We supply wheel builders and bicycle makers, and our customers are moving their mountain and trekking bicycles to disc brakes.
We need a rear hub with a disc mount, a freehub and a quick release, 200,000 a year.

1. It fits rear frames 135 mm wide between the ends, with 10 mm slots and frame ends 5.5 to 8 mm thick.
2. It takes a standard six-bolt rotor: M5 screws on a 44 mm circle, mounting face 15.3 mm inside the left frame end.
3. It takes 8 to 10 speed cassettes: nine splines, one of them narrow, 34.6 mm outside and 32.4 mm at the root, a 35 mm seat, and a lockring thread of 30.5 mm x 24 per inch.
4. It laces to 36-hole rims with 2 mm spokes.
5. It carries a wheel load of 1,000 N, and side loads from both directions.
6. It transmits 100 N m of pedalling torque throughout its life, and 200 N m at least 50,000 times, when a rider stands in the lowest gear.
7. It coasts freely, and takes up the drive within 25 degrees.
8. The wheel goes in and out without tools. The quick release clamps the frame with 4,000 N for no more than 200 N of hand force on its lever. Opening it frees the frame ends by at least 1 mm in all.
9. It lives outdoors in rain, road spray and mud. It need not survive immersion.
10. Complete with quick release, it weighs no more than 600 g.
11. A bicycle shop can adjust the bearings and change the freehub with ordinary spanners and hexagon keys.
12. Our works and regular suppliers cover casting, extrusion, sheet work, hot and cold forging, sintering, machining, welding, wire forming, plastics and rubber moulding, heat treatment, grinding and surface finishing. Standard hardware can be bought.

The designer's answer:

**Where the right-hand bearing goes**

The rim sits midway between the frame ends, so each end carries about 500 N of the 1,000 N wheel load. The cassette fills the right side, and the obvious place for the right bearing is the end of the shell, 88 mm from the left frame face. That leaves 47 mm of axle overhanging. At the thread root, 8.77 mm outside and 5.3 mm bored, the section modulus is 57 mm³, so 500 N x 47 mm gives 410 MPa before any chain pull. I put the right ball row at 116 mm instead, inside the freehub. The overhang falls to 19 mm and the stress to about 165 MPa. The left row, at 23 mm, gives 200 MPa. Chain pull comes on top, but the short overhang cuts its bending in the same proportion.

The bearing now has to fit inside the freehub, where the largest housing is 28.4 mm across. A 10 x 26 x 8 mm cartridge would leave a 1.2 mm wall and holds seven 4.76 mm balls. Cups and cones on the axle hold nine balls of 6.35 mm. Static capacity goes roughly with the number of balls times diameter squared: 363 against 159. The two angular bearings also face each other and take side load both ways. The price is that someone must set the play, with a 15 mm cone and a 17 mm locknut.

The axle is 42CrMo4 tube, M10 x 1 at the ends and 145 mm long. It enters each frame end by 5 mm, so the thinnest end still stands 0.5 mm proud of it.

**200 N m through a 32 mm sleeve**

The freehub is a splined outer body running on two rows of 25 balls of 3.175 mm, with pawls between the rows. Three staggered pawls would catch every 6.7 degrees, but one would carry everything. The thrust acts 11.3 mm from the axis, so that pawl takes 17,700 N. Its tip bears on 7.3 x 1.03 mm, which makes 2,350 MPa. Two pawls catching together take 8,850 N each, or 1,180 MPa. Three take 5,900 N and 780 MPa, and push the 2.7 mm wall outside the ratchet at three even points. I take three. The tooth count must then divide by three; 18 teeth give 20 degrees.

The pawls push into round seats in an inner body, which drives the shell through ten lobes 9 mm long. Each lobe takes 200,000 / (10 x 10.75) = 1,860 N over a flank 1.5 mm high, about 140 MPa on the aluminium. A hollow M15 x 1 bolt holds the joint together, and the axle passes through it. A 10 mm key undoes it, so the freehub comes off whole.

A screw cup closes the freehub. It carries the right main race and the outer small race, and stops on graded shims that set the small balls' play. Bearing drag turns it anticlockwise seen from the right, so its thread is left hand.

**A shell for 36 spokes**

Flanges 67 mm across and 3.2 mm thick carry 18 holes each on a 58 mm circle, leaving 3.2 mm of metal outside each 2.6 mm hole. The holes are countersunk on both faces because spokes enter from both, and the rows are offset by half a pitch. The barrel is 28 mm over a 24 mm bore. If all 200 N m crossed it, the shear would be about 100 MPa.

**4,000 N from one hand**

An M5 rod through the axle carries 4,000 / 14.2 = 280 MPa in its thread. An enclosed cam would keep dirt out, but needs a steel cam shaft, a housing and a rod with an eye. I cut the cam into the lever itself: 8 mm radius, 1.6 mm off the pivot, bearing on a dished plastic saddle. Over 180 degrees the eccentric moves about 3.2 mm. At a friction of 0.12, cam and pivot resist with 0.12 x 4,000 x (8 + 4) = 5.8 N m, or 115 N at 50 mm. The throw and the saddle's sliding foot raise my estimate to about 150 N.

The saddle slides across the pressure cap with the cam, so the dish stays in contact over about 57 mm², at 70 MPa. Cap, locknuts and the adjusting nut's insert have raised radial teeth, 0.3 mm high, that bite the frame.

**Making 200,000**

- **Shell:** 6061-T6, forged, then turned, drilled, broached and anodised. Bar 67 mm across and 76.5 mm long would weigh 730 g before cutting, more than the whole hub may.
- **Cups, cones, inner and outer bodies:** 16MnCr5, cold formed, turned (all but the left cup), case hardened and ground. The ratchet is smaller than the bores at both ends, so a broach passes straight through.
- **Pawls:** metal injection moulded in a 42CrMo4 grade, which forms the slot for their ring spring.
- **Locknuts, cap and insert:** cold-heading steel, with teeth coined along the axis and then case hardened.
- **Axle and rod:** threads rolled from ground or reduced ends. The rod screws into a turned steel barrel, the lever's pivot, and is locked there.
- **Lever:** forged 6061-T6 with 3 degrees of draft; cam, pivot and slot are machined.
- **Plastics and rubber:** PA6-GF30 saddle, PA6 nut moulded over its insert, nitrile boot and seals.
- **Pressed and wound:** dust caps drawn from 0.5 mm steel, stamped shims, coiled springs.
- **Zinc-flake coat:** 8 µm on the axle, locknuts, washers, spacer, dust caps, hollow bolt, rod, pivot barrel, cap, skewer springs and insert, the last before its nut is moulded on. It takes 4 x 0.008 = 0.032 mm of play from each coated thread. The axle's 9.3 mm blank is already 0.05 mm under the nominal pitch diameter. Rod and bolt are rolled as much under, and locknuts, insert and barrel tapped 0.05 mm over.

Balls and the 10 x 16 x 1 mm washers are bought.

**Building it up**

The freehub comes first: seal, pawls, ring spring, inboard balls, outer body, shims, outboard balls, screw cup, dust cap. The left cup is pressed into the shell, the freehub seated and the hollow bolt tightened through the dust cap's hole. The left balls go in before their cap; the right ones are fed through theirs into grease. The axle enters from the right with its cone locked. The left cone is set and jammed, and the boot stretched on. The quick release goes through last, with cam, pivot and saddle foot greased.

**Against the brief**

1. Frame: met, 135 mm over the locknut teeth; the nut's thread is fully engaged from 5.5 to 8 mm ends.
2. Rotor: met, six M5 holes on a 44 mm circle, at 15.3 mm.
3. Cassette: met, nine splines with one narrow, 34.6 mm over 32.4 mm, a 35 mm seat and a 30.5 mm x 24 per inch thread.
4. Spokes: met, 36 holes of 2.6 mm.
5. Wheel load: 200 MPa in the axle from this load alone; to be worked out with chain pull and side load added, then tested.
6. Torque: to be tested. I estimate about 100,000 strokes at 200 N m, with 1,090 MPa at the ratchet roots. The balls then reach their static limit of about 4,200 MPa, so there is no reserve above that torque. Before release I must work out the worst ball's load, and the life at 100 N m, where the roots see about 545 MPa.
7. Take-up: met, 20 degrees. Coasting: the pawls fold clear of the teeth, but the drag of their spring and the seals is still to be measured.
8. Clamping: missed. It is tool-free, but the hand force is about 150 N greased, still to be tested, and about 220 N dry. A dry saddle foot could also bend the rod past yield. The lever must get the enclosed steel cam after all, which keeps its grease and needs no saddle. Its throw, its dry hand force and the rod's bending have to be worked out, within the 60 g left under point 10. Release is met by the open cam only: 2.9 mm with the lever at rest, 1.6 mm pushed to its stop. The enclosed one must free at least 1 mm too.
9. Weather: to be tested. Lips and labyrinths resist splash only. Black oxide on the steel would need oil, and rain washes that off, so the exposed steel has a zinc-flake coat instead. The cones and the outer body go without, since curing it would soften their raceways; whether grease keeps rust off them is for the test to show.
10. Mass: met on estimate with the open cam, and to be added up again with the enclosed one. I aimed at 475 g; the pieces add up to about 540 g, mostly steel.
11. Service: met with a thin 15 mm cone spanner, a 17 mm spanner and a 10 mm key. Opening the freehub itself needs a slot key.
12. Processes: met but for the pawls. Your list names sintering, not metal injection moulding, so I have to ask whether a supplier does it.

Three compromises remain. The plastic saddle beds in, and the nut must then be reset; if it isn't, the clamp goes slack and the wheel can come loose, so this one has to go with the saddle. The pawl pockets run out through the thread that holds the screw cup. They take about 105 of its 360 degrees, and the rest has to be checked against the small balls' thrust. The lever blade works at about 94 MPa under 200 N, close to the 99 MPa I allow for repeated use. The dry 220 N would make it 103 MPa, so the blade must be worked out again for the new cam's hand force.

Not yet in the model that follows:

- **Enclosed cam:** holds up release, because a bent rod or a slack clamp can throw the rider.

design.py (build123d, millimetres) builds the pieces and their assembly, and ends with product, the parts list, where each made piece names the folder of its shop programs. Its other words: bodies: what moves as one, the first standing still; joins: how the copies of a body hold; joints: a tree, each at 0 in the pose drawn; after: joints that move first; holds_by: the pair that keeps a setting, or hand, or load; stops: copies that meet at the end of a range; loops: pins that close a linkage; followers: pushed along until they touch; springs: their two ends; order: each copy with the way it comes from, and how far; show: about six seconds of the product at work; stands: false if it is held, hung or bolted down; mounted: what a wall, door or bench holds; comes_out: pulls right out; along: threaded on before the wire is fixed; bends: pressed aside as the other moves; part_of: the larger machine; in_place: wound, tied or threaded where it sits; carries: the load of its use; yearly: how many are made in a year; spec: the ratings, loads, sizes and flows of such a product.

FILE: design.py
"""Rear disc hub on cups and cones, with a three-pawl freehub and a quick release. Turned outlines are lists of (r, z)."""
from math import acos, copysign, cos, degrees, radians, sin, sqrt, tan

from build123d import *


# Axle. Places along the hub count from the face of the left locknut.
WIDTH, AXLE_END = 135, 5  # standard width of a rear frame
AXLE_D, FINE_PITCH, THREAD_LEAD = 10, 1, 0.6  # M10 x 1, for standard 10 mm frame slots
AXLE_TUBE, AXLE_BORE = 9.3, 5.3  # ground to the pitch diameter, from which the threads are rolled up
LEFT_THREAD, RIGHT_THREAD = 36, 26  # the right one stops short of the fixing bolt, which turns round the axle
LOCKNUT_AF, LOCKNUT_D, LOCKNUT_T, LOCKNUT_EDGE = 17, 19, 4, 0.4
GRIP_TEETH, GRIP_H, GRIP_CREST, GRIP_ROOT, GRIP_FROM, GRIP_TO = 40, 0.3, 0.06, 0.4, 5.4, 8.2  # coined teeth that bite the frame
WASHER_D, WASHER_BORE, WASHER_T, SPACER_BORE, SPACER_L = 16, 10.06, 1, 10.2, 4
CONE_D, CONE_AF, CONE_FLATS, CONE_BACK, CONE_NOSE = 17, 15, 4, 14, 1.2
BOOT_FROM, BOOT_TIP_D, BOOT_MOUTH, BOOT_D, BOOT_RIM = 2, 22.5, 19.3, 33, 1.5
BOOT_STEP, BOOT_WEB, BOOT_WIPE = 3.7, 3, 0.1  # its web grips the spacer, and is slid on until the rim touches the shell
STRETCH, WIPE = 0.95, 0.3  # bore of boot and cone seal as a share of their seats, and how far that seal's lip is bent
AXLE_L = WIDTH + 2 * AXLE_END

# Bearings
BALL, BALLS, SMALL_BALL, SMALL_BALLS = 6.35, 9, 3.175, 25
RACE, SMALL_RACE, BALL_PLAY = 3.5, 1.75, 0.01  # radii of the raceways
CUP_BORE, CUP_RIM, CUP_FLOOR, CUP_HOLE, CUP_LEAD = 25.8, 2.8, 5, 16, 1
SEAT_D, PRESS, DUST_PRESS = 29.4, 0.08, 0.1  # bore for the left cup and both dust caps
DUST_T, DUST_H, DUST_R, DUST_HOLE = 0.5, 2.8, 1, 17.8  # pressed in rim first, onto the left cup and onto a ledge in the outer body
DUST_STAND = DUST_H + 0.1  # the trim leaves the rim so much longer
SHIFT = (RACE - BALL / 2 - BALL_PLAY) / sqrt(2)  # from a ball's centre to its raceway's, at 45 degrees of contact
SMALL_SHIFT = (SMALL_RACE - SMALL_BALL / 2 - BALL_PLAY) / sqrt(2)
BALL_R = CUP_BORE / 2 - RACE + SHIFT
SMALL_BALL_R = SEAT_D / 2 - SMALL_RACE + SMALL_SHIFT
LEFT_BALLS = LOCKNUT_T + WASHER_T + SPACER_L + CONE_BACK
RIGHT_BALLS = WIDTH - LOCKNUT_T - WASHER_T - CONE_BACK

# Shell
ROTOR_FACE, ROTOR_PCD, ROTOR_SCREWS, ROTOR_THREAD, ROTOR_SINK = 15.3, 44, 6, 5, 5.6  # international standard six-bolt rotor mount
PILOT_FACE, PILOT_D, RELIEF_W, RELIEF_DEPTH = 13.5, 33.5, 1.5, 0.3
BOSS_D, BOSS_BACK, NECK_D, NECK_FROM = 51.5, 20, 37, 25
FLANGE_D, FLANGE_T, LEFT_FLANGE, RIGHT_FLANGE, FLANGE_EDGE, FLANGE_ROOT = 67, 3.2, 32, 85.6, 1.2, 2
SPOKES, SPOKE_PCD, SPOKE_HOLE, SPOKE_SINK, SPOKE_TURN = 18, 58, 2.6, 3.5, 5  # for 2 mm spokes; the rows turn opposite ways
BARREL_D, BARREL_TO, SWELL_D = 28, 73, 41
BARREL_FROM, SHELL_BORE, DRILL_POINT, SHELL_END = 43, 24, 140, 88
SKIRT_END, SKIRT_D, SKIRT_BORE = 90, 36, 33.5  # labyrinth over the freehub

# Freehub. Its places count from the end of the shell.
SPLINES, SPLINE_D, SPLINE_ROOT, SPLINE_W, INDEX_W = 9, 34.6, 32.4, 5.9, 3.9  # standard 8 to 10 speed cassette spline
SHOULDER, CASSETTE_L, SPLINE_L = 5, 35, 34  # the plain end is the standard relief for an 11 tooth sprocket
STOP_D, STOP_FROM, INDEX_SPLINE, BODY_GAP, INNER_ROW, OUTER_ROW = 37, 2.5, 2, 0.4, 5, 18
LOCKRING_D, LOCKRING_PITCH, LOCKRING_L = 30.5, 25.4 / 24, 5.5  # standard cassette lockring thread, 24 to the inch
LOCKRING_CORE, LEDGE_BORE, LEDGE_GAP, BORE_LEAD = 29.6, 28.8, 0.3, 0.3  # the dust cap passes the thread's crests and stops clear of the screw cup
TEETH, TOOTH_TIP, TOOTH_ROOT, TOOTH_FILLET = 18, 12.4, 13.5, 0.2  # radii
TOOTH_LAND, TOOTH_LEAN = 2, 2.6  # degrees round the axle; the driving face leans so that it lies square to the pawl
CORE_D, CORE_END, CORE_BORE, BASE_D, FOOT_D, FOOT_L = 24.2, 15.8, 15.2, 27.6, 26, 2.6
NOSE_D, NOSE_END = 20, 22.5  # M20 x 1, left hand
SEAL_D, SEAL_GROOVE, SEAL_STRETCH, SEAL_T, SEAL_LIP_T, SEAL_LIP_AT, SEAL_SLANT = 24.8, 1.1, 0.2, 1, 0.8, 1.3, 40
LOBES, LOBE_D, SPIGOT_D, SPIGOT_ROOT, SPIGOT_L = 10, 5, 23, 20, 9
CHIP_GROOVE_D, CHIP_GROOVE_W = 23.6, 2.5  # the broach runs out into it
SPIGOT_PLAY, HOLLOW_D, LOBE_PLAY = 0.03, 5.4, 0.07  # hollows a little flatter than the lobes bear in the middle of the flank
BOLT_D, BOLT_L, BOLT_THREAD, BOLT_HEAD_D, BOLT_HEAD_T = 15, 50, 20, 17.6, 2  # M15 x 1
BOLT_BORE, BOLT_AF, BOLT_SOCKET = 10.3, 10.15, 8  # for a standard 10 mm hexagon key
SHIMS, SHIM_T, SHIM_D, SHIM_BORE = 2, 0.3, 23, 20.2  # picked from graded thicknesses to set the play
SCREW_CUP_D, SLOT_W, SLOT_DEPTH, MOUTH_D, MOUTH_L = 28.4, 3, 1.5, 20.2, 1
PAWLS, PAWL_R, PAWL_FROM, PAWL_W, PAWL_T, HEEL_D = 3, 10.2, 7.2, 8.4, 1.4, 3
PAWL_REACH, PAWL_FOLD = 27, 14  # degrees round the axle from heel to tip, and of its swing
PAWL_SEAT_D, POCKET_LIP, POCKET_SUNK, POCKET_FLOOR = 3.2, 0.6, 1.2, 7.1
RING_WIRE, RING_R, RING_AT, RING_ARC, RING_GROOVE = 0.6, 11, 12.5, 320, 1.1
RING_FLOOR, RING_FREE = 10.3, 20  # the ring is wound so many degrees tighter, and closes on the pawls above its groove's floor
TANG_L, TANG_R, TANG_HOLE, TANG_TURN = 1.2, 1.3, 2.5, 70  # the ring's gap lies midway between two pawls
LEDGE = [(0.75, -2), (-1.5, 7)]  # the pawl's slope under the ring, highest behind the pivot
MAIN_ROW = RIGHT_BALLS - SHELL_END
BODY_END = SHOULDER + CASSETTE_L
CAP_LEDGE = MAIN_ROW + CUP_RIM + LEDGE_GAP
SOCKET_DEPTH = SPIGOT_L + CHIP_GROOVE_W
CUP_NOSE = CORE_END + SHIMS * SHIM_T - MAIN_ROW

# Quick release
ROD_D, ROD_PITCH, ROD_L, ROD_THREAD, ROD_HOLE = 5, 0.8, 183, 25, 5.5  # M5
ROD_STUD = 6.5  # screwed home, the shank behind this thread stops on the pivot barrel, and the tip stays inside it
FRAME_END = 5.5  # the thinnest frame end that it clamps
PIVOT, PIVOT_D, PIVOT_SINK, PIVOT_PLAY, LEVER_W, END_CHAMFER = 161.5, 8, 9, 0.1, 11, 0.5
CAM_R, CAM_THROW, PAST_CENTRE, LEVER_SWING = 8, 1.6, 8, 180  # the lever stands at dead centre, and shuts past it; cam and pivot are greased
LEVER_SLOT, SLOT_FLOOR, LEVER_DRAFT, LEVER_THROAT, LEVER_TIP, LEVER_EDGE = 5.3, 2.52, 3, 6, 0.9, 0.5
BLADE_STRAIGHT, BLADE_TIP = 20, (58.3, -12.6)  # the blade's edges run straight from the cam, then curve to the tip
BLADE_FRONT = [(57, -14.8), (34.8, -4), (4.8, -2)]
BACK_NECK, BACK_BLEND, BACK_RISE = 3, 10, 12  # clear of the saddle, the back rises between its edges to carry the hand's push
BEVEL_W, BEVEL_IN = 4, 0.4  # 45 degree bevels from the edges up to the back
CAP_FACE, CAP_D, CAP_L, CAP_BACK_D, CAP_EDGE, CAP_GRIP_TO = 145, 18, 7, 17.4, 1.5, 7.5
RECESS_D, SADDLE_SUNK, SADDLE_PLAY = 16, 2, 0.1  # the saddle slides on grease across this recess as it follows the cam's throw
SADDLE_L, SADDLE_W, SADDLE_DISH = 11.6, 12, 2.2  # the dish has the cam's radius and is as wide as the lever, so a crosswise saddle turns home
NUT_FACE, NUT_D, NUT_COLLAR, NUT_L = -9.7, 19.6, 4, 15.5
NUT_WAIST_D, NUT_WAIST, NUT_TIP_D = 11.5, 7.3, 10
RIBS, RIB_T, RIB_KNEE = 4, 1.6, (7.3, 12.5)
INSERT_D, INSERT_RIM, INSERT_PROUD, INSERT_CUP_D, INSERT_CUP, INSERT_STEM_D, INSERT_L = 16.5, 1.4, 0.6, 12.5, 5, 8, 10.5
WELL_D, WELL_DEPTH = 9, 3.4  # the springs' seats
COLLAR_D, COLLAR_L = 7, 1.5  # guides the cap on the rod, and centres its spring
SPRING_WIRE, SPRING_D, SPRING_COILS, SPRING_FREE = 0.5, 8.4, 3, 15.5
SPRING_L = CAP_FACE + WELL_DEPTH - WIDTH - AXLE_END
INSERT_WELL = SPRING_L + AXLE_END + NUT_FACE
CAM_CENTRE = (-CAM_THROW * sin(radians(PAST_CENTRE)), -CAM_THROW * cos(radians(PAST_CENTRE)))
SADDLE_FOOT = CAP_FACE + CAP_L - SADDLE_SUNK
SADDLE_T = PIVOT - CAM_THROW - CAM_R - SADDLE_FOOT
ROD_PAST = ROD_STUD - PIVOT_D / 2

# How the pieces lie, in degrees about the axle
SHELL_TURN, BODY_TURN, LOCKNUT_TURN, NUT_TURN, LEVER_TURN = 13.5, 9, 46, -10, 28.8


def polar(radius, angle, centre=(0, 0)):
    return centre[0] + radius * cos(radians(angle)), centre[1] + radius * sin(radians(angle))


def outline(corners, plane=Plane.XZ):
    """A face through corners; a third number is the radius of the arc that ends there, negative if anticlockwise."""
    with BuildSketch(plane) as sketch:
        with BuildLine():
            for a, b in zip(corners, corners[1:] + corners[:1]):
                RadiusArc(a[:2], b[:2], b[2]) if len(b) > 2 else Line(a[:2], b[:2])
        make_face()
    return sketch.sketch


def blended(corners):
    """Rounds each corner whose third number is a fillet's radius."""
    path = []
    for k, (r, z, *radius) in enumerate(corners):
        if radius:
            u, v = ((Vector(corners[k + side][:2]) - Vector(r, z)).normalized() for side in (-1, 1))
            back = radius[0] / tan(radians(u.get_angle(v)) / 2)
            path += [(r + back * u.X, z + back * u.Y), (r + back * v.X, z + back * v.Y, copysign(radius[0], u.cross(v).Z))]
        else:
            path.append((r, z))
    return path


def raceway(centre, radius, start, end):
    """The two corners of a ball track, from angle start to angle end."""
    return [polar(radius, start, centre), (*polar(radius, end, centre), radius if end < start else -radius)]


def angle_at(r, centre, radius):
    """The angle at which a ball track reaches r."""
    return degrees(acos((r - centre[0]) / radius))


def ring(bore, outside, height):
    with BuildPart() as part:
        with BuildSketch():
            Circle(outside / 2)
            Circle(bore / 2, mode=Mode.SUBTRACT)
        extrude(amount=height)
    return part.part


def grip_teeth(outer=GRIP_TO):
    """A ring of radial vee teeth, with their crests at z = 0 and their roots on the face z = GRIP_H."""
    with BuildPart() as tooth:
        with BuildSketch(Plane.YZ.offset(GRIP_FROM)):
            Polygon((-GRIP_CREST / 2, 0), (GRIP_CREST / 2, 0), (GRIP_ROOT / 2, GRIP_H), (-GRIP_ROOT / 2, GRIP_H), align=None)
        extrude(amount=outer - GRIP_FROM)
    return [Rot(Z=360 * k / GRIP_TEETH) * tooth.part for k in range(GRIP_TEETH)]


def serration(d=SPIGOT_D, hollow=LOBE_D, play=0):
    """The lobes by which the inner body drives the shell."""
    with BuildSketch() as sketch:
        Circle(d / 2)
        with PolarLocations((SPIGOT_ROOT + hollow) / 2 - play, LOBES):
            Circle(hollow / 2, mode=Mode.SUBTRACT)
    return sketch.sketch


# Ball tracks. Cups and cones have z = 0 in the plane of their main balls.
CUP_TRACK, CONE_TRACK = (BALL_R - SHIFT, SHIFT), (BALL_R + SHIFT, -SHIFT)
CORE_TRACK = (SMALL_BALL_R + SMALL_SHIFT, INNER_ROW + SMALL_SHIFT)
SCREW_CUP_TRACK = (SMALL_BALL_R + SMALL_SHIFT, OUTER_ROW - MAIN_ROW - SMALL_SHIFT)
BODY_TRACKS = [(SMALL_BALL_R - SMALL_SHIFT, z) for z in (INNER_ROW - SMALL_SHIFT, OUTER_ROW + SMALL_SHIFT)]
CUP_RACE = raceway(CUP_TRACK, RACE, 0, -75)
CONE_RACE = raceway(CONE_TRACK, RACE, 180, angle_at(CONE_D / 2, CONE_TRACK, RACE))
CORE_RACE = raceway(CORE_TRACK, SMALL_RACE, 270, angle_at(CORE_D / 2, CORE_TRACK, SMALL_RACE))
SCREW_CUP_RACE = raceway(SCREW_CUP_TRACK, SMALL_RACE, 180, 90)
BODY_RACES = [raceway(BODY_TRACKS[0], SMALL_RACE, 0, 90), raceway(BODY_TRACKS[1], SMALL_RACE, -90, 0)]


def flange_face(z, root_d):
    return [(root_d / 2, z, FLANGE_ROOT), (FLANGE_D / 2, z, FLANGE_EDGE)]


# The shell's outline, from the rotor's end to the freehub's
ROTOR_BOSS = [(PILOT_D / 2 - 0.3, PILOT_FACE), (PILOT_D / 2, PILOT_FACE + 0.3), (PILOT_D / 2, ROTOR_FACE),
              (BOSS_D / 2 - END_CHAMFER, ROTOR_FACE), (BOSS_D / 2, ROTOR_FACE + END_CHAMFER)]
NECK = blended([(BOSS_D / 2, BOSS_BACK), (NECK_D / 2, NECK_FROM, FLANGE_ROOT), (NECK_D / 2, (NECK_FROM + LEFT_FLANGE) / 2)])
LEFT_FRONT = blended([NECK[-1], *flange_face(LEFT_FLANGE, NECK_D), (FLANGE_D / 2, LEFT_FLANGE + FLANGE_T / 2)])
LEFT_BACK = blended([LEFT_FRONT[-1], *flange_face(LEFT_FLANGE + FLANGE_T, NECK_D)[::-1], (BARREL_D / 2, BARREL_FROM, FLANGE_ROOT), (BARREL_D / 2, BARREL_TO)])
RIGHT_FRONT = blended([LEFT_BACK[-1], *flange_face(RIGHT_FLANGE, SWELL_D), (FLANGE_D / 2, RIGHT_FLANGE + FLANGE_T / 2)])
RIGHT_BACK = blended([RIGHT_FRONT[-1], *flange_face(RIGHT_FLANGE + FLANGE_T, SKIRT_D + 2)[::-1], (SKIRT_D / 2, SKIRT_END)])
CUP_SEAT, SHELL_STEP = LEFT_BALLS + CUP_FLOOR, SHELL_END + NOSE_END - BOLT_L - 2
LEFT_BORE = [(SEAT_D / 2 + 0.3, PILOT_FACE), (SEAT_D / 2, PILOT_FACE + 0.6), (SEAT_D / 2, CUP_SEAT), (SHELL_BORE / 2, CUP_SEAT)]
SOCKET_FLOOR = SHELL_END - SOCKET_DEPTH
RIGHT_BORE = [(SKIRT_BORE / 2, SKIRT_END), (SKIRT_BORE / 2, SHELL_END), (SPIGOT_ROOT / 2 + BORE_LEAD, SHELL_END), (SPIGOT_ROOT / 2, SHELL_END - BORE_LEAD),
              (SPIGOT_ROOT / 2, SOCKET_FLOOR), (BOLT_D / 2, SOCKET_FLOOR)]
SOCKET_PLACE = Pos(Z=SHELL_END) * Rot(Z=BODY_TURN - SHELL_TURN)
FLANGES = (LEFT_FLANGE, SPOKE_TURN), (RIGHT_FLANGE, -SPOKE_TURN)


def make_shell():
    outside = ROTOR_BOSS + NECK + LEFT_FRONT[1:] + LEFT_BACK[1:] + RIGHT_FRONT[1:] + RIGHT_BACK[1:]
    drill_point = [(BOLT_D / 2, SHELL_STEP), (SHELL_BORE / 2, SHELL_STEP - (SHELL_BORE - BOLT_D) / 2 / tan(radians(DRILL_POINT / 2)))]
    with BuildPart() as shell:
        revolve(outline(outside + RIGHT_BORE + drill_point + LEFT_BORE[::-1]), Axis.Z)
        with BuildSketch(Plane.XY.offset(ROTOR_FACE)):  # relief round the rotor's pilot
            Circle(PILOT_D / 2 + RELIEF_W)
            Circle(PILOT_D / 2, mode=Mode.SUBTRACT)
        extrude(amount=RELIEF_DEPTH, mode=Mode.SUBTRACT)
        with Locations(Plane.XY.offset(ROTOR_FACE).reverse()), PolarLocations(ROTOR_PCD / 2, ROTOR_SCREWS):
            CounterSinkHole(ROTOR_THREAD / 2, ROTOR_SINK / 2, NECK_FROM - ROTOR_FACE, 90)
        for z, turn in FLANGES:  # countersunk on both faces, since the spokes are laced from both
            for face, start in (Plane.XY.offset(z).reverse(), -turn), (Plane.XY.offset(z + FLANGE_T), turn):
                with Locations(face), PolarLocations(SPOKE_PCD / 2, SPOKES, start):
                    CounterSinkHole(SPOKE_HOLE / 2, SPOKE_SINK / 2, FLANGE_T, 90)
        with Locations((0, 0, SOCKET_FLOOR + CHIP_GROOVE_W / 2)):
            Cylinder(CHIP_GROOVE_D / 2, CHIP_GROOVE_W, mode=Mode.SUBTRACT)
        extrude(SOCKET_PLACE * serration(), -SPIGOT_L, mode=Mode.SUBTRACT)
    return shell.part


def make_left_cup():
    r = (SEAT_D + PRESS) / 2
    with BuildPart() as cup:
        revolve(outline([(CUP_HOLE / 2, -CUP_FLOOR), (r - CUP_LEAD, -CUP_FLOOR), (r, CUP_LEAD - CUP_FLOOR), (r, CUP_RIM), (CUP_BORE / 2, CUP_RIM),
                         *raceway(CUP_TRACK, RACE, 0, -90), (CUP_HOLE / 2, SHIFT - RACE)]), Axis.Z)
    return cup.part


def make_dust_cap():
    r = (SEAT_D + DUST_PRESS) / 2
    with BuildPart() as cap:
        revolve(outline(blended([(DUST_HOLE / 2, 0), (r, 0, DUST_R + DUST_T), (r, DUST_H), (r - DUST_T, DUST_H), (r - DUST_T, DUST_T, DUST_R),
                                 (DUST_HOLE / 2, DUST_T)])), Axis.Z)
    return cap.part


def make_axle():
    r = AXLE_D / 2
    left, right = ([(AXLE_BORE / 2, 0), (r - THREAD_LEAD, 0), (r, THREAD_LEAD), (r, length), (AXLE_TUBE / 2, length + FINE_PITCH)] for length in (LEFT_THREAD, RIGHT_THREAD))
    with BuildPart() as axle:
        revolve(outline(left + [(x, AXLE_L - z) for x, z in reversed(right)]), Axis.Z)
    return axle.part


def make_cone():
    with BuildPart() as cone:
        revolve(outline([(AXLE_D / 2, -CONE_NOSE), (CONE_RACE[0][0], -CONE_NOSE), *CONE_RACE, (CONE_D / 2, CONE_BACK), (AXLE_D / 2, CONE_BACK)]), Axis.Z)
        with BuildSketch(Plane.XY.offset(CONE_BACK)):  # flats for a standard 15 mm cone spanner
            Circle(CONE_D)
            Rectangle(CONE_AF, 2 * CONE_D, mode=Mode.SUBTRACT)
        extrude(amount=-CONE_FLATS, mode=Mode.SUBTRACT)
    return cone.part


def make_spacer():
    return ring(SPACER_BORE, CONE_D, SPACER_L)


def make_washer():
    return ring(WASHER_BORE, WASHER_D, WASHER_T)


LOCKNUT_RIM = [(LOCKNUT_D / 2 - LOCKNUT_EDGE, GRIP_H), (LOCKNUT_D / 2, GRIP_H + LOCKNUT_EDGE), (LOCKNUT_D / 2, LOCKNUT_T - LOCKNUT_EDGE),
               (LOCKNUT_D / 2 - LOCKNUT_EDGE, LOCKNUT_T)]


def make_locknut():
    with BuildPart() as nut:
        revolve(outline([(AXLE_D / 2, GRIP_H), *LOCKNUT_RIM, (AXLE_D / 2, LOCKNUT_T)]), Axis.Z)
        with BuildSketch():
            RegularPolygon(LOCKNUT_AF / 2, 6, major_radius=False)
        extrude(amount=LOCKNUT_T, mode=Mode.INTERSECT)
        add(grip_teeth())
    return nut.part


BOOT_L = PILOT_FACE - BOOT_FROM + BOOT_WIPE


def make_boot():
    r, seat, web = BOOT_D / 2, STRETCH * CONE_D / 2, BOOT_STEP + BOOT_WEB
    outside = blended([(BOOT_MOUTH / 2, 0), (BOOT_TIP_D / 2, 0, 1), (r, BOOT_L - BOOT_RIM), (r, BOOT_L - 0.5), (r - 0.3, BOOT_L)])
    inside = [(r - 1, BOOT_L), (r - 1.3, BOOT_L - BOOT_RIM), (r - 4.3, web), (seat, web), (seat, BOOT_STEP), (BOOT_MOUTH / 2, BOOT_STEP)]
    with BuildPart() as boot:
        revolve(outline(outside + inside), Axis.Z)
    return boot.part


def make_cone_seal():
    r = STRETCH * CONE_D / 2
    with BuildPart() as seal:  # its lip wipes the dust cap
        revolve(outline([(r, 1), (r + 1.6, 1), (r + 4, -WIPE), (r + 4.5, -WIPE), (r + 4.5, 0.4), (r + 2, 1.9), (r + 2, 3.4), (r, 3.4)]), Axis.Z)
    return seal.part

def ratchet():
    """Steep faces that drive clockwise, seen from the cassette, and ramps between them."""
    tooth = [(TOOTH_ROOT, -2 * TOOTH_LAND), (TOOTH_ROOT, 0, TOOTH_FILLET), (TOOTH_TIP, TOOTH_LEAN), (TOOTH_TIP, TOOTH_LEAN + TOOTH_LAND)]
    return outline(blended([(*polar(r, PAWL_REACH + 360 * k / TEETH + a), *fillet_r) for k in range(TEETH) for r, a, *fillet_r in tooth]), Plane.XY)


def splines():
    """The outer body's section, out to the cassette's stops."""
    with BuildSketch() as sketch:
        Circle(SPLINE_ROOT / 2)
        for k in range(SPLINES):  # one narrow spline indexes the sprockets
            with Locations(Rot(Z=360 * k / SPLINES) * Pos(SPLINE_D / 2, -SPLINE_W / 2)):
                Rectangle(SPLINE_W, INDEX_W if k == INDEX_SPLINE else SPLINE_W, align=(Align.CENTER, Align.MIN))
    return sketch.sketch

SPLINE_END, THREAD_END = SHOULDER + SPLINE_L, BODY_END - LOCKRING_L
BODY_OUTSIDE = [(SPLINE_ROOT / 2, BODY_GAP), (SPLINE_ROOT / 2, STOP_FROM), (STOP_D / 2, STOP_FROM), (STOP_D / 2, SHOULDER), (SPLINE_D / 2, SHOULDER),
                (SPLINE_D / 2, SPLINE_END), (SPLINE_ROOT / 2, SPLINE_END), (SPLINE_ROOT / 2, BODY_END)]
SEAL_BORE = [(SEAT_D / 2 + BORE_LEAD / 2, BODY_GAP), (SEAT_D / 2, BODY_GAP + BORE_LEAD)]
CAP_SEAT = [(SEAT_D / 2, OUTER_ROW + SMALL_RACE / 2), (LEDGE_BORE / 2, OUTER_ROW + SMALL_BALL), (LEDGE_BORE / 2, CAP_LEDGE), (SEAT_D / 2, CAP_LEDGE),
            (SEAT_D / 2, THREAD_END - 2 * BORE_LEAD), (LOCKRING_CORE / 2, THREAD_END)]


def make_outer_body():
    inner, outer = BODY_RACES
    inside = [*SEAL_BORE, *inner, (TOOTH_TIP, inner[1][1]), (TOOTH_TIP, outer[0][1]), *outer, *CAP_SEAT, (LOCKRING_D / 2, THREAD_END), (LOCKRING_D / 2, BODY_END)]
    with BuildPart() as body:
        revolve(outline(inside + BODY_OUTSIDE[::-1]), Axis.Z)
        extrude(splines(), BODY_END, mode=Mode.INTERSECT)
        extrude(ratchet(), OUTER_ROW, mode=Mode.SUBTRACT)
    return body.part


CORE_BASE = [(FOOT_D / 2, 0), (FOOT_D / 2, FOOT_L), (BASE_D / 2, FOOT_L), (BASE_D / 2, CORE_RACE[0][1])]
CORE_NOSE = [(CORE_D / 2, CORE_END), (NOSE_D / 2, CORE_END), (NOSE_D / 2, NOSE_END - THREAD_LEAD), (NOSE_D / 2 - THREAD_LEAD, NOSE_END)]


def make_inner_body():
    with BuildPart() as core:
        revolve(outline([(CORE_BORE / 2, 0), *CORE_BASE, *CORE_RACE, *CORE_NOSE, (CORE_BORE / 2, NOSE_END)]), Axis.Z)
        with BuildSketch():
            add(serration(SPIGOT_D - 2 * SPIGOT_PLAY, HOLLOW_D, LOBE_PLAY))
            Circle(CORE_BORE / 2, mode=Mode.SUBTRACT)
        extrude(amount=-SPIGOT_L)
        with BuildSketch(Plane.XY.offset(FOOT_L)):  # groove for the rear seal
            Circle(BASE_D)
            Circle(SEAL_D / 2, mode=Mode.SUBTRACT)
        extrude(amount=-SEAL_GROOVE, mode=Mode.SUBTRACT)
        with BuildSketch(Plane.XY.offset(RING_AT)):  # groove for the ring spring
            Circle(CORE_D)
            Circle(RING_FLOOR, mode=Mode.SUBTRACT)
        extrude(amount=RING_GROOVE / 2, both=True, mode=Mode.SUBTRACT)
        with BuildSketch(Plane.XY.offset(POCKET_FLOOR)), PolarLocations(PAWL_R, PAWLS):  # round seats that take the pawls' thrust, and room to fold
            Circle(PAWL_SEAT_D / 2)
            Polygon((0, -POCKET_LIP), (HEEL_D, -POCKET_LIP), (HEEL_D, PAWL_R), (-POCKET_SUNK, PAWL_R), (-POCKET_SUNK, 1), align=None)
        extrude(amount=NOSE_END, mode=Mode.SUBTRACT)
        with BuildSketch(Plane.YZ.rotated((0, 0, TANG_TURN))), Locations((0, RING_AT)):  # hole for the ring's tang
            Circle(TANG_HOLE / 2)
        extrude(amount=CORE_D, mode=Mode.SUBTRACT)
    return core.part


# The pawl's heel is on its origin, and x points away from the axle.
PAWL_CORNER = polar(TOOTH_ROOT - 0.03, PAWL_REACH - 0.1, (-PAWL_R, 0))
PAWL_TIP = [(*PAWL_CORNER, TOOTH_FILLET), (PAWL_CORNER[0] - PAWL_T, PAWL_CORNER[1])]  # a square end, which bears flat on the tooth
PAWL_BELLY = (-0.9, 1.2)


def make_pawl():
    with BuildPart() as pawl:
        with BuildSketch():
            Circle(HEEL_D / 2)
            add(outline(blended([(HEEL_D / 2, 0), *PAWL_TIP, PAWL_BELLY, (0, 0)]), Plane.XY))
        extrude(amount=PAWL_W)
        with BuildSketch(Plane.XY.offset(RING_AT - PAWL_FROM)):  # the ring bears behind the pivot and lifts the tip
            Polygon(LEDGE[0], (HEEL_D, LEDGE[0][1]), (HEEL_D, LEDGE[1][1]), LEDGE[1], align=None)
        extrude(amount=RING_GROOVE / 2, both=True, mode=Mode.SUBTRACT)
    return pawl.part


TANG_TIP = (RING_R - TANG_R - TANG_L, -TANG_R, 0)


def make_pawl_spring():
    with BuildPart() as spring:
        with BuildLine() as path:
            Line(TANG_TIP, (RING_R - TANG_R, -TANG_R))
            CenterArc((RING_R - TANG_R, 0), TANG_R, -90, 90)
            CenterArc((0, 0), RING_R, 0, RING_ARC)
        with BuildSketch(Plane(TANG_TIP, z_dir=(1, 0, 0))):
            Circle(RING_WIRE / 2)
        sweep(path=path.wire())
    return spring.part


def make_rear_seal():
    """As moulded, its slanted lip just meets the outer body's bore; stretched into its groove, it wipes with about 7 N."""
    r, lip = SEAL_D / 2 - SEAL_STRETCH, (SEAT_D / 2, SEAL_LIP_AT)
    knee = (lip[0] - (FOOT_L - SEAL_LIP_AT) / tan(radians(SEAL_SLANT)), FOOT_L)
    with BuildPart() as seal:
        revolve(outline([(r, FOOT_L - SEAL_T), (knee[0], FOOT_L - SEAL_T), polar(SEAL_LIP_T, 270 - SEAL_SLANT, lip), lip, knee, (r, FOOT_L)]), Axis.Z)
    return seal.part


def make_shim():
    return ring(SHIM_BORE, SHIM_D, SHIM_T)


CUP_MOUTH = [(MOUTH_D / 2, CUP_NOSE), (MOUTH_D / 2, CUP_NOSE + MOUTH_L), (NOSE_D / 2, CUP_NOSE + MOUTH_L + 0.1)]  # clears the thread's run-out


def make_screw_cup():
    r, shoulder = SCREW_CUP_D / 2, SCREW_CUP_RACE[1][1]
    with BuildPart() as cup:
        revolve(outline([*CUP_MOUTH[::-1], (SCREW_CUP_RACE[0][0], CUP_NOSE), *SCREW_CUP_RACE, (r - END_CHAMFER, shoulder), (r, shoulder + END_CHAMFER),
                         (r, CUP_RIM), (CUP_BORE / 2, CUP_RIM), *CUP_RACE, (NOSE_D / 2, CUP_RACE[1][1])]), Axis.Z)
        with Locations((0, 0, CUP_RIM)):  # slots for its key
            Box(2 * SCREW_CUP_D, SLOT_W, 2 * SLOT_DEPTH, mode=Mode.SUBTRACT)
    return cup.part


BOLT_HEAD = [(BOLT_D / 2, 0), (BOLT_HEAD_D / 2, 0), (BOLT_HEAD_D / 2, BOLT_HEAD_T - END_CHAMFER), (BOLT_HEAD_D / 2 - END_CHAMFER, BOLT_HEAD_T), (BOLT_BORE / 2, BOLT_HEAD_T)]


def make_fixing_bolt():
    with BuildPart() as bolt:
        revolve(outline([(BOLT_BORE / 2, -BOLT_L), (BOLT_D / 2 - THREAD_LEAD, -BOLT_L), (BOLT_D / 2, THREAD_LEAD - BOLT_L), *BOLT_HEAD]), Axis.Z)
        with BuildSketch(Plane.XY.offset(BOLT_HEAD_T)):
            RegularPolygon(BOLT_AF / 2, 6, major_radius=False)
        extrude(amount=-BOLT_SOCKET, mode=Mode.SUBTRACT)
    return bolt.part


def make_rod():
    with BuildPart() as rod:
        Cylinder(ROD_D / 2, ROD_L, align=(Align.CENTER, Align.CENTER, Align.MIN))
        chamfer(rod.edges().filter_by(GeomType.CIRCLE), END_CHAMFER)
    return rod.part


def make_pivot_barrel():
    with BuildPart() as barrel:
        Cylinder((PIVOT_D - PIVOT_PLAY) / 2, LEVER_W)
        chamfer(barrel.edges().filter_by(GeomType.CIRCLE), END_CHAMFER)
        Cylinder(ROD_D / 2, PIVOT_D, rotation=(90, 0, 0), mode=Mode.SUBTRACT)
    return barrel.part


CAM_TOP = polar(CAM_R, 90 - PAST_CENTRE, CAM_CENTRE)


def lever_outline():
    """As it lies when shut, with the rod along y."""
    with BuildSketch() as side:
        with BuildLine():
            neck = Polyline(BLADE_FRONT[2], CAM_CENTRE, CAM_TOP, polar(BACK_NECK, -PAST_CENTRE, CAM_TOP))
            back = JernArc(neck @ 1, neck % 1, BACK_BLEND, BACK_RISE)
            TangentArc(back @ 1, BLADE_TIP, tangent=back % 1)
            Line(BLADE_TIP, BLADE_FRONT[0])
            ThreePointArc(BLADE_FRONT)
        make_face()
        with Locations(CAM_CENTRE):
            Circle(CAM_R)
        fillet(side.vertices().sort_by_distance((CAM_R, 0))[0], LEVER_THROAT)
        fillet(side.vertices().sort_by(Axis.X)[-2:], LEVER_TIP)
    return side.sketch


def drafted(side):
    """A forging of the lever's width, parted in its middle."""
    with BuildPart() as forging:
        extrude(side, LEVER_W / 2, dir=(0, 0, 1))
        draft(forging.faces().filter_by(Plane.XY, reverse=True), Plane.XY, LEVER_DRAFT)
        fillet(forging.edges().group_by(Axis.Z)[-1], LEVER_EDGE)
        mirror(about=Plane.XY)
    return forging.part


def lever_forging():
    with BuildPart() as forging:
        add(drafted(lever_outline()))
        with BuildLine():
            edge = Line(CAM_TOP, polar(BLADE_STRAIGHT, -PAST_CENTRE, CAM_TOP))
            TangentArc(edge @ 1, BLADE_TIP, tangent=edge % 1)
        with BuildSketch(Plane(edge @ 0, x_dir=(0, 0, 1), z_dir=edge % 0)), Locations((0, BEVEL_IN - BEVEL_W / sqrt(2))), GridLocations(LEVER_W, 0, 2, 1):
            Rectangle(BEVEL_W, BEVEL_W, rotation=45)
        sweep(mode=Mode.SUBTRACT)
    return forging.part


def make_lever():
    with BuildPart() as lever:
        add(lever_forging())
        with Locations(CAM_CENTRE):  # the cam is cut square
            Cylinder(CAM_R, LEVER_W)
        with Locations(Plane.XY.offset(LEVER_W / 2), Plane.XY.offset(-LEVER_W / 2).reverse()):
            CounterSinkHole(PIVOT_D / 2, PIVOT_SINK / 2, LEVER_W / 2, 90)
        with Locations((SLOT_FLOOR, 0)):  # the slot's floor meets the rod at each end of the swing
            Box(2 * CAM_R, 3 * CAM_R, LEVER_SLOT, align=(Align.MAX, Align.CENTER, Align.CENTER), mode=Mode.SUBTRACT)
    return lever.part


CAP_WELL = [(ROD_HOLE / 2, WELL_DEPTH - COLLAR_L), (COLLAR_D / 2, WELL_DEPTH - COLLAR_L), (COLLAR_D / 2, WELL_DEPTH), (WELL_D / 2, WELL_DEPTH), (WELL_D / 2, GRIP_H)]
CAP_OUTSIDE = blended([CAP_WELL[-1], (CAP_D / 2 + 0.1, GRIP_H, CAP_EDGE), (CAP_BACK_D / 2, CAP_L), (RECESS_D / 2, CAP_L), (RECESS_D / 2, CAP_L - SADDLE_SUNK),
                       (ROD_HOLE / 2, CAP_L - SADDLE_SUNK)])[1:]


def make_pressure_cap():
    with BuildPart() as cap:
        revolve(outline(CAP_WELL + CAP_OUTSIDE), Axis.Z)
        add(grip_teeth(CAP_GRIP_TO))
    return cap.part


def make_cam_saddle():
    with BuildPart() as saddle:
        with BuildSketch():
            Rectangle(SADDLE_L, SADDLE_W)
            for x in -CAM_THROW, CAM_THROW:  # clears the cap's rim at each end of its travel
                with Locations((x, 0)):
                    Circle(RECESS_D / 2 - SADDLE_PLAY, mode=Mode.INTERSECT)
            SlotCenterToCenter(2 * CAM_THROW, LEVER_SLOT, mode=Mode.SUBTRACT)
        extrude(amount=SADDLE_T + SADDLE_DISH)
        with Locations((0, 0, SADDLE_T + CAM_R)):
            Cylinder(CAM_R, CAP_D, rotation=(90, 0, 0), mode=Mode.SUBTRACT)
    return saddle.part


INSERT_FACE = GRIP_H - INSERT_PROUD
INSERT_OUTSIDE = [(INSERT_D / 2, INSERT_FACE), (INSERT_D / 2, INSERT_RIM), (INSERT_CUP_D / 2, INSERT_RIM), (INSERT_CUP_D / 2, INSERT_CUP),
                  (INSERT_STEM_D / 2, INSERT_CUP + 1), (INSERT_STEM_D / 2, INSERT_L)]


def make_nut_insert():
    with BuildPart() as insert:
        revolve(outline([*INSERT_OUTSIDE, (ROD_D / 2, INSERT_L), (ROD_D / 2, INSERT_WELL), (WELL_D / 2, INSERT_WELL), (WELL_D / 2, INSERT_FACE)]), Axis.Z)
        with Locations((0, 0, -INSERT_PROUD)):
            add(grip_teeth(CAP_GRIP_TO))
    return insert.part


def make_adjusting_nut():
    r, tip = NUT_D / 2, NUT_TIP_D / 2
    outside = blended([(INSERT_D / 2, 0), (r, 0), (r - 0.15, NUT_COLLAR, 1), (NUT_WAIST_D / 2, NUT_WAIST, 0.6), (tip, NUT_L, 0.8), (ROD_HOLE / 2 + 0.05, NUT_L)])
    rib = outline([(r - 2, NUT_COLLAR - 1), (r - 0.4, NUT_COLLAR - 1), (r - 0.45, NUT_COLLAR), RIB_KNEE, (tip - 0.3, NUT_L - 0.5), (tip - 0.3, NUT_WAIST)])
    with BuildPart() as nut:
        revolve(outline([*outside, (ROD_HOLE / 2, INSERT_L), *reversed(INSERT_OUTSIDE[1:])]), Axis.Z)
        with PolarLocations(0, RIBS):
            add(extrude(rib, RIB_T / 2, both=True, mode=Mode.PRIVATE))
    return nut.part


def make_skewer_spring():
    return ring(SPRING_D - 2 * SPRING_WIRE, SPRING_D, SPRING_L)


def make_ball(d):
    with BuildPart() as ball:
        Sphere(d / 2)
    return ball.part


HUB = Location((0, 0, FLANGE_D / 2), (-90, 0, 0))
FLIP = Rot(X=180)


def along(place, turn=0):
    return HUB * Pos(Z=place) * Rot(Z=turn)


def row(place, radius, count):
    return [along(place, 360 * k / count) * Pos(X=radius) for k in range(count)]


FREEHUB = along(SHELL_END, BODY_TURN)
PAWL_PLACES = [FREEHUB * Rot(Z=360 * k / PAWLS) * Pos(PAWL_R, 0, PAWL_FROM) for k in range(PAWLS)]
LEVER_PLACE = along(PIVOT, LEVER_TURN) * Rot(X=90)
SADDLE_PLACE = along(SADDLE_FOOT, LEVER_TURN)

if __name__ == "__main__":
    cone, locknut, washer, dust_cap = make_cone(), make_locknut(), make_washer(), make_dust_cap()
    pawl, shim, spring, ball, small_ball = make_pawl(), make_shim(), make_skewer_spring(), make_ball(BALL), make_ball(SMALL_BALL)
    assembly = Compound(children=[
        along(-AXLE_END) * make_axle(),  # Axle-1
        along(0, SHELL_TURN) * make_shell(),  # Shell-1
        along(LEFT_BALLS) * FLIP * make_left_cup(),  # Left cup-1
        along(LEFT_BALLS) * FLIP * cone,  # Cone-1
        along(RIGHT_BALLS) * cone,  # Cone-2
        along(LEFT_BALLS - CUP_RIM - DUST_STAND) * dust_cap,  # Dust cap-1
        along(SHELL_END + CAP_LEDGE + DUST_STAND) * FLIP * dust_cap,  # Dust cap-2
        along(LOCKNUT_T + WASHER_T) * make_spacer(),  # Spacer-1
        along(LOCKNUT_T) * washer,  # Washer-1
        along(WIDTH - LOCKNUT_T - WASHER_T) * washer,  # Washer-2
        along(0, LOCKNUT_TURN) * locknut,  # Locknut-1
        along(WIDTH) * FLIP * locknut,  # Locknut-2
        along(BOOT_FROM) * make_boot(),  # Boot-1
        along(SHELL_END + CAP_LEDGE + DUST_STAND) * make_cone_seal(),  # Cone seal-1
        *[place * ball for z in (LEFT_BALLS, RIGHT_BALLS) for place in row(z, BALL_R, BALLS)],  # Main ball
        FREEHUB * make_inner_body(),  # Inner body-1
        FREEHUB * make_outer_body(),  # Outer body-1
        FREEHUB * make_rear_seal(),  # Rear seal-1
        *[place * pawl for place in PAWL_PLACES],  # Pawl
        FREEHUB * Pos(Z=RING_AT) * Rot(Z=TANG_TURN + degrees(TANG_R / 2 / RING_R)) * make_pawl_spring(),  # Pawl spring-1
        *[FREEHUB * Pos(Z=CORE_END + k * SHIM_T) * shim for k in range(SHIMS)],  # Shim
        *[place * small_ball for z in (INNER_ROW, OUTER_ROW) for place in row(SHELL_END + z, SMALL_BALL_R, SMALL_BALLS)],  # Small ball
        along(RIGHT_BALLS) * make_screw_cup(),  # Screw cup-1
        along(SHELL_END + NOSE_END) * make_fixing_bolt(),  # Fixing bolt-1
        along(PIVOT + ROD_PAST - ROD_L) * make_rod(),  # Rod-1
        LEVER_PLACE * make_pivot_barrel(),  # Pivot barrel-1
        LEVER_PLACE * Rot(Z=PAST_CENTRE) * make_lever(),  # Lever-1
        along(CAP_FACE) * make_pressure_cap(),  # Pressure cap-1
        SADDLE_PLACE * make_cam_saddle(),  # Cam saddle-1
        along(-AXLE_END) * FLIP * spring,  # Skewer spring-1
        along(WIDTH + AXLE_END) * spring,  # Skewer spring-2
        along(NUT_FACE, NUT_TURN) * FLIP * make_nut_insert(),  # Nut insert-1
        along(NUT_FACE, NUT_TURN) * FLIP * make_adjusting_nut(),  # Adjusting nut-1
    ])


def on_axis(place):
    return list(along(place).position)


def copies(name, first, last):
    return [f"{name}-{k}" for k in range(first, last + 1)]


def made(material, finish, *threads):
    return {"material": material, "finish": finish, **({"threads": list(threads)} if threads else {})}


def thread(male, d, pitch, start, end):
    return {"male": male, "d": d, "pitch": pitch, "from": [0, 0, start], "to": [0, 0, end]}

CASE, COLD, NBR, ZINC = "case-hardening steel 16MnCr5", "cold-heading steel C10C", "rubber NBR", "zinc-flake coated steel"

MADE = {
    "Shell": made("aluminium 6061-T6", "black anodised", thread(False, BOLT_D, FINE_PITCH, SHELL_STEP, SOCKET_FLOOR)),
    "Axle": made("alloy steel 42CrMo4", ZINC, thread(True, AXLE_D, FINE_PITCH, 0, LEFT_THREAD), thread(True, AXLE_D, FINE_PITCH, AXLE_L - RIGHT_THREAD, AXLE_L)),
    "Left cup": made(CASE, "steel"),
    "Cone": made(CASE, "steel", thread(False, AXLE_D, FINE_PITCH, -CONE_NOSE, CONE_BACK)),
    "Dust cap": made("steel DC01", ZINC),
    "Spacer": made(COLD, ZINC),
    "Locknut": made(COLD, ZINC, thread(False, AXLE_D, FINE_PITCH, GRIP_H, LOCKNUT_T)),
    "Boot": made(NBR, "black rubber"),
    "Cone seal": made(NBR, "black rubber"),
    "Inner body": made(CASE, "steel", thread(True, NOSE_D, FINE_PITCH, CORE_END + 1.5, NOSE_END)),  # left hand, as in the screw cup
    "Outer body": made(CASE, "dark grey steel"),
    "Rear seal": made(NBR, "black rubber"),
    "Pawl": made("alloy steel 42CrMo4", "steel"),  # a standard powder grade, MIM-4140
    "Pawl spring": {**made("spring steel", "steel"), "flexible": True},
    "Shim": made("spring steel", "steel"),
    "Screw cup": made(CASE, "steel", thread(False, NOSE_D, FINE_PITCH, CUP_NOSE, CUP_RACE[1][1])),
    "Fixing bolt": made("bolt steel 23MnB4", ZINC, thread(True, BOLT_D, FINE_PITCH, -BOLT_L, BOLT_THREAD - BOLT_L)),
    "Rod": made("alloy steel 42CrMo4", ZINC, thread(True, ROD_D, ROD_PITCH, 0, ROD_THREAD), thread(True, ROD_D, ROD_PITCH, ROD_L - ROD_STUD, ROD_L)),
    "Pivot barrel": made("alloy steel 42CrMo4", ZINC, {"male": False, "d": ROD_D, "pitch": ROD_PITCH, "from": [0, -PIVOT_D / 2, 0], "to": [0, PIVOT_D / 2, 0]}),
    "Lever": made("aluminium 6061-T6", "black anodised"),
    "Pressure cap": made(COLD, ZINC),
    "Cam saddle": made("PA6-GF30", "black plastic"),
    "Skewer spring": made("spring steel", ZINC),
    "Nut insert": made(COLD, ZINC, thread(False, ROD_D, ROD_PITCH, INSERT_WELL, INSERT_L)),
    "Adjusting nut": made("PA6", "black plastic"),
}
LEFT, RIGHT = [0, -1, 0], [0, 1, 0]
CAP_REACH, NUT_REACH = CAP_FACE - WIDTH - FRAME_END, -NUT_FACE - INSERT_PROUD - FRAME_END  # to the frame's ends
PIVOT_AXIS, SHUT, OPEN = list(LEVER_PLACE.z_axis.direction), -PAST_CENTRE, LEVER_SWING - PAST_CENTRE


def put(names, way, travel):
    return {"put": [names] if isinstance(names, str) else names, "from": way, "travel": travel}


product = {
    "name": "Rear bicycle disc hub with freehub and quick release",
    "yearly": 200000,
    "pieces": {**{name: {"folder": name.lower().replace(" ", "_"), **piece} for name, piece in MADE.items()},
               "Main ball": {"bought": f"BALL {BALL}"},
               "Small ball": {"bought": f"BALL {SMALL_BALL}"},
               "Washer": {"bought": "shim ring 10 x 16 x 1, steel, DIN 988", "material": "steel strip, cold rolled", "finish": ZINC, "grams": 1}},
    "bodies": {"axle": ["Axle-1"],  # the left cone is set on its thread and jammed by its locknut; it stands as set
               "shell": ["Shell-1", "Left cup-1", "Dust cap-1", "Inner body-1", "Rear seal-1", "Pawl spring-1", "Screw cup-1", "Fixing bolt-1",
                         *copies("Shim", 1, SHIMS), *copies("Main ball", 1, 2 * BALLS), *copies("Small ball", 1, 2 * SMALL_BALLS)],  # the balls roll
               "freehub": ["Outer body-1", "Dust cap-2"],
               **{f"pawl {k}": [f"Pawl-{k}"] for k in range(1, PAWLS + 1)},
               "skewer": ["Rod-1", "Pivot barrel-1"], "lever": ["Lever-1"], "cap": ["Pressure cap-1", "Skewer spring-2"], "saddle": ["Cam saddle-1"],
               "nut": ["Nut insert-1", "Adjusting nut-1"]},
    "joins": [["Left cup-1", "Shell-1", "press"], ["Dust cap-1", "Shell-1", "press"], ["Dust cap-2", "Outer body-1", "press"],
              ["Boot-1", "Spacer-1", "press"], ["Cone seal-1", "Cone-2", "press"], ["Rear seal-1", "Inner body-1", "press"],  # stretched on
              ["Adjusting nut-1", "Nut insert-1", "overmould"],
              ["Rod-1", "Pivot barrel-1", "glue"]],  # screwed home with thread lock
    "joints": [{"name": "wheel", "type": "hinge", "on": "axle", "moves": "shell", "at": on_axis(LEFT_BALLS), "axis": LEFT},
               {"name": "freewheel", "type": "hinge", "on": "shell", "moves": "freehub", "at": on_axis(SHELL_END + INNER_ROW), "axis": RIGHT},  # free this way only
               *[{"name": f"pawl {k}", "type": "hinge", "on": "shell", "moves": f"pawl {k}", "at": list((place * Pos(Z=PAWL_W / 2)).position), "axis": RIGHT,
                  "range": [0, PAWL_FOLD]} for k, place in enumerate(PAWL_PLACES, 1)],
               {"name": "skewer", "type": "turn-slide", "on": "axle", "moves": "skewer", "at": on_axis(WIDTH / 2), "axis": RIGHT, "range": [-CAP_REACH, NUT_REACH],
                "holds_by": "hand"},  # the frame ends this range and holds the setting; with the nut off it pulls right out
               {"name": "lever", "type": "hinge", "on": "skewer", "moves": "lever", "at": on_axis(PIVOT), "axis": PIVOT_AXIS, "range": [SHUT, OPEN],
                "holds_by": ["Lever-1", "Cam saddle-1"]},  # held shut by the rod's pull on the frame; open, it hangs free
               {"name": "cap", "type": "slide", "on": "skewer", "moves": "cap", "at": on_axis(CAP_FACE + WELL_DEPTH), "axis": RIGHT, "range": [-0.1, 2 * CAM_THROW]},
               {"name": "saddle", "type": "slide", "on": "cap", "moves": "saddle", "at": on_axis(SADDLE_FOOT), "axis": list(SADDLE_PLACE.x_axis.direction),
                "range": [-CAM_THROW, CAM_THROW]},
               {"name": "nut", "type": "screw", "on": "skewer", "moves": "nut", "at": on_axis(NUT_FACE - INSERT_CUP), "axis": RIGHT, "pitch": ROD_PITCH,
                "range": [-2520, 360 * (CAP_REACH + NUT_REACH) / ROD_PITCH], "after": {"skewer.slide": -CAP_REACH}, "comes_out": True}],
    "stops": [{"joint": "lever", "at": at, "between": ["Lever-1", "Rod-1"]} for at in (SHUT, OPEN)],
    "loops": [{"between": ["saddle", "lever"], "type": "slot", "at": on_axis(PIVOT - CAM_THROW), "axis": PIVOT_AXIS, "along": RIGHT}],  # the cam carries the saddle sideways
    "followers": [*[{"joint": f"pawl {k}", "between": [f"Pawl-{k}", "Outer body-1"], "toward": -1} for k in range(1, PAWLS + 1)],
                  {"joint": "cap", "between": ["Cam saddle-1", "Lever-1"], "toward": 1}],
    "bends": [["Pawl spring-1", pawl] for pawl in copies("Pawl", 1, PAWLS)],
    "springs": [{"copy": "Skewer spring-1", "from": ["axle", on_axis(-AXLE_END)], "to": ["nut", on_axis(-AXLE_END - SPRING_L)]},
                {"copy": "Skewer spring-2", "from": ["axle", on_axis(WIDTH + AXLE_END)], "to": ["cap", on_axis(CAP_FACE + WELL_DEPTH)]}],
    "order": [
        {"group": "freehub", "steps": [
            {"put": ["Inner body-1"]}, put("Rear seal-1", LEFT, 10), put(copies("Pawl", 1, PAWLS), RIGHT, 20), {"put": ["Pawl spring-1"], "in_place": "opened"},
            *[put(f"Small ball-{k}", list(place.x_axis.direction), 5) for k, place in enumerate(row(0, 0, SMALL_BALLS), 1)],
            put("Outer body-1", RIGHT, 30), *[put(shim, RIGHT, 30) for shim in copies("Shim", 1, SHIMS)],
            *[{"put": [f"Small ball-{k}"], "path": [list(place.x_axis.direction * -0.4), [0, 30, 0]]} for k, place in enumerate(row(0, 0, SMALL_BALLS), SMALL_BALLS + 1)],
            put("Screw cup-1", RIGHT, 30), put("Dust cap-2", RIGHT, 15)]},  # pressed while the outer body's stops stand on a ring anvil
        {"group": "axle", "steps": [{"put": ["Axle-1"]}, put("Cone-2", RIGHT, 30), put("Cone seal-1", RIGHT, 25), put("Washer-2", RIGHT, 15), put("Locknut-2", RIGHT, 15)]},
        {"group": "skewer", "steps": [
            {"put": ["Lever-1"]}, put("Pivot barrel-1", PIVOT_AXIS, 15), put("Rod-1", LEFT, 20),
            put("Cam saddle-1", LEFT, ROD_L), put("Pressure cap-1", LEFT, ROD_L), put("Skewer spring-2", LEFT, ROD_L)]},
        {"group": "nut", "steps": [{"put": ["Nut insert-1"]}, put("Adjusting nut-1", LEFT, 15)]},  # joined in the mould
        {"put": ["Shell-1"]}, put("Left cup-1", LEFT, 20), put("@freehub", RIGHT, 15), put("Fixing bolt-1", RIGHT, 70),
        *[put(ball, LEFT, 20) for ball in copies("Main ball", 1, BALLS)], put("Dust cap-1", LEFT, 10),
        *[{"put": [f"Main ball-{k}"], "path": [[0, 2, 0], list(place.x_axis.direction * -5), [0, 20, 0]]}  # through the dust cap's hole, and out into the greased cup
          for k, place in enumerate(row(0, 0, BALLS), BALLS + 1)],
        put("@axle", RIGHT, 140), put("Cone-1", LEFT, 35), put("Spacer-1", LEFT, 20), put("Washer-1", LEFT, 15), put("Locknut-1", LEFT, 15), put("Boot-1", LEFT, 20),
        put("@skewer", RIGHT, 165), put("Skewer spring-1", LEFT, 20), put("@nut", LEFT, 15)],
    "show": [{"move": {"lever": OPEN}, "seconds": 1}, {"move": {"nut": 360}, "seconds": 0.7}, {"move": {"lever": SHUT}, "seconds": 1},
             {"move": {"wheel": 360}, "seconds": 1.6, "steady": True}, {"move": {"wheel": 720, "freewheel": 360}, "seconds": 2, "steady": True}],
    "stands": False, "mounted": ["Locknut-1", "Locknut-2"], "part_of": "bicycle",
    "carries": [{"on": ["Shell-1"], "newtons": 1000, "way": [0, 0, 1]}],
    "spec": {"use": "bicycle, outdoor", "grams": 475, "mates": [["Shell-1", f"PCD {ROTOR_PCD}"], ["Axle-1", "M10x1"]],
             "loads": [{"joint": "lever", "newtons": 200}, {"joint": "freewheel", "newton_metres": 200}],
             "work": [{"drive": "lever", "by": "hand", "out": "cap", "travel": 2, "newtons": 4000}]},
}
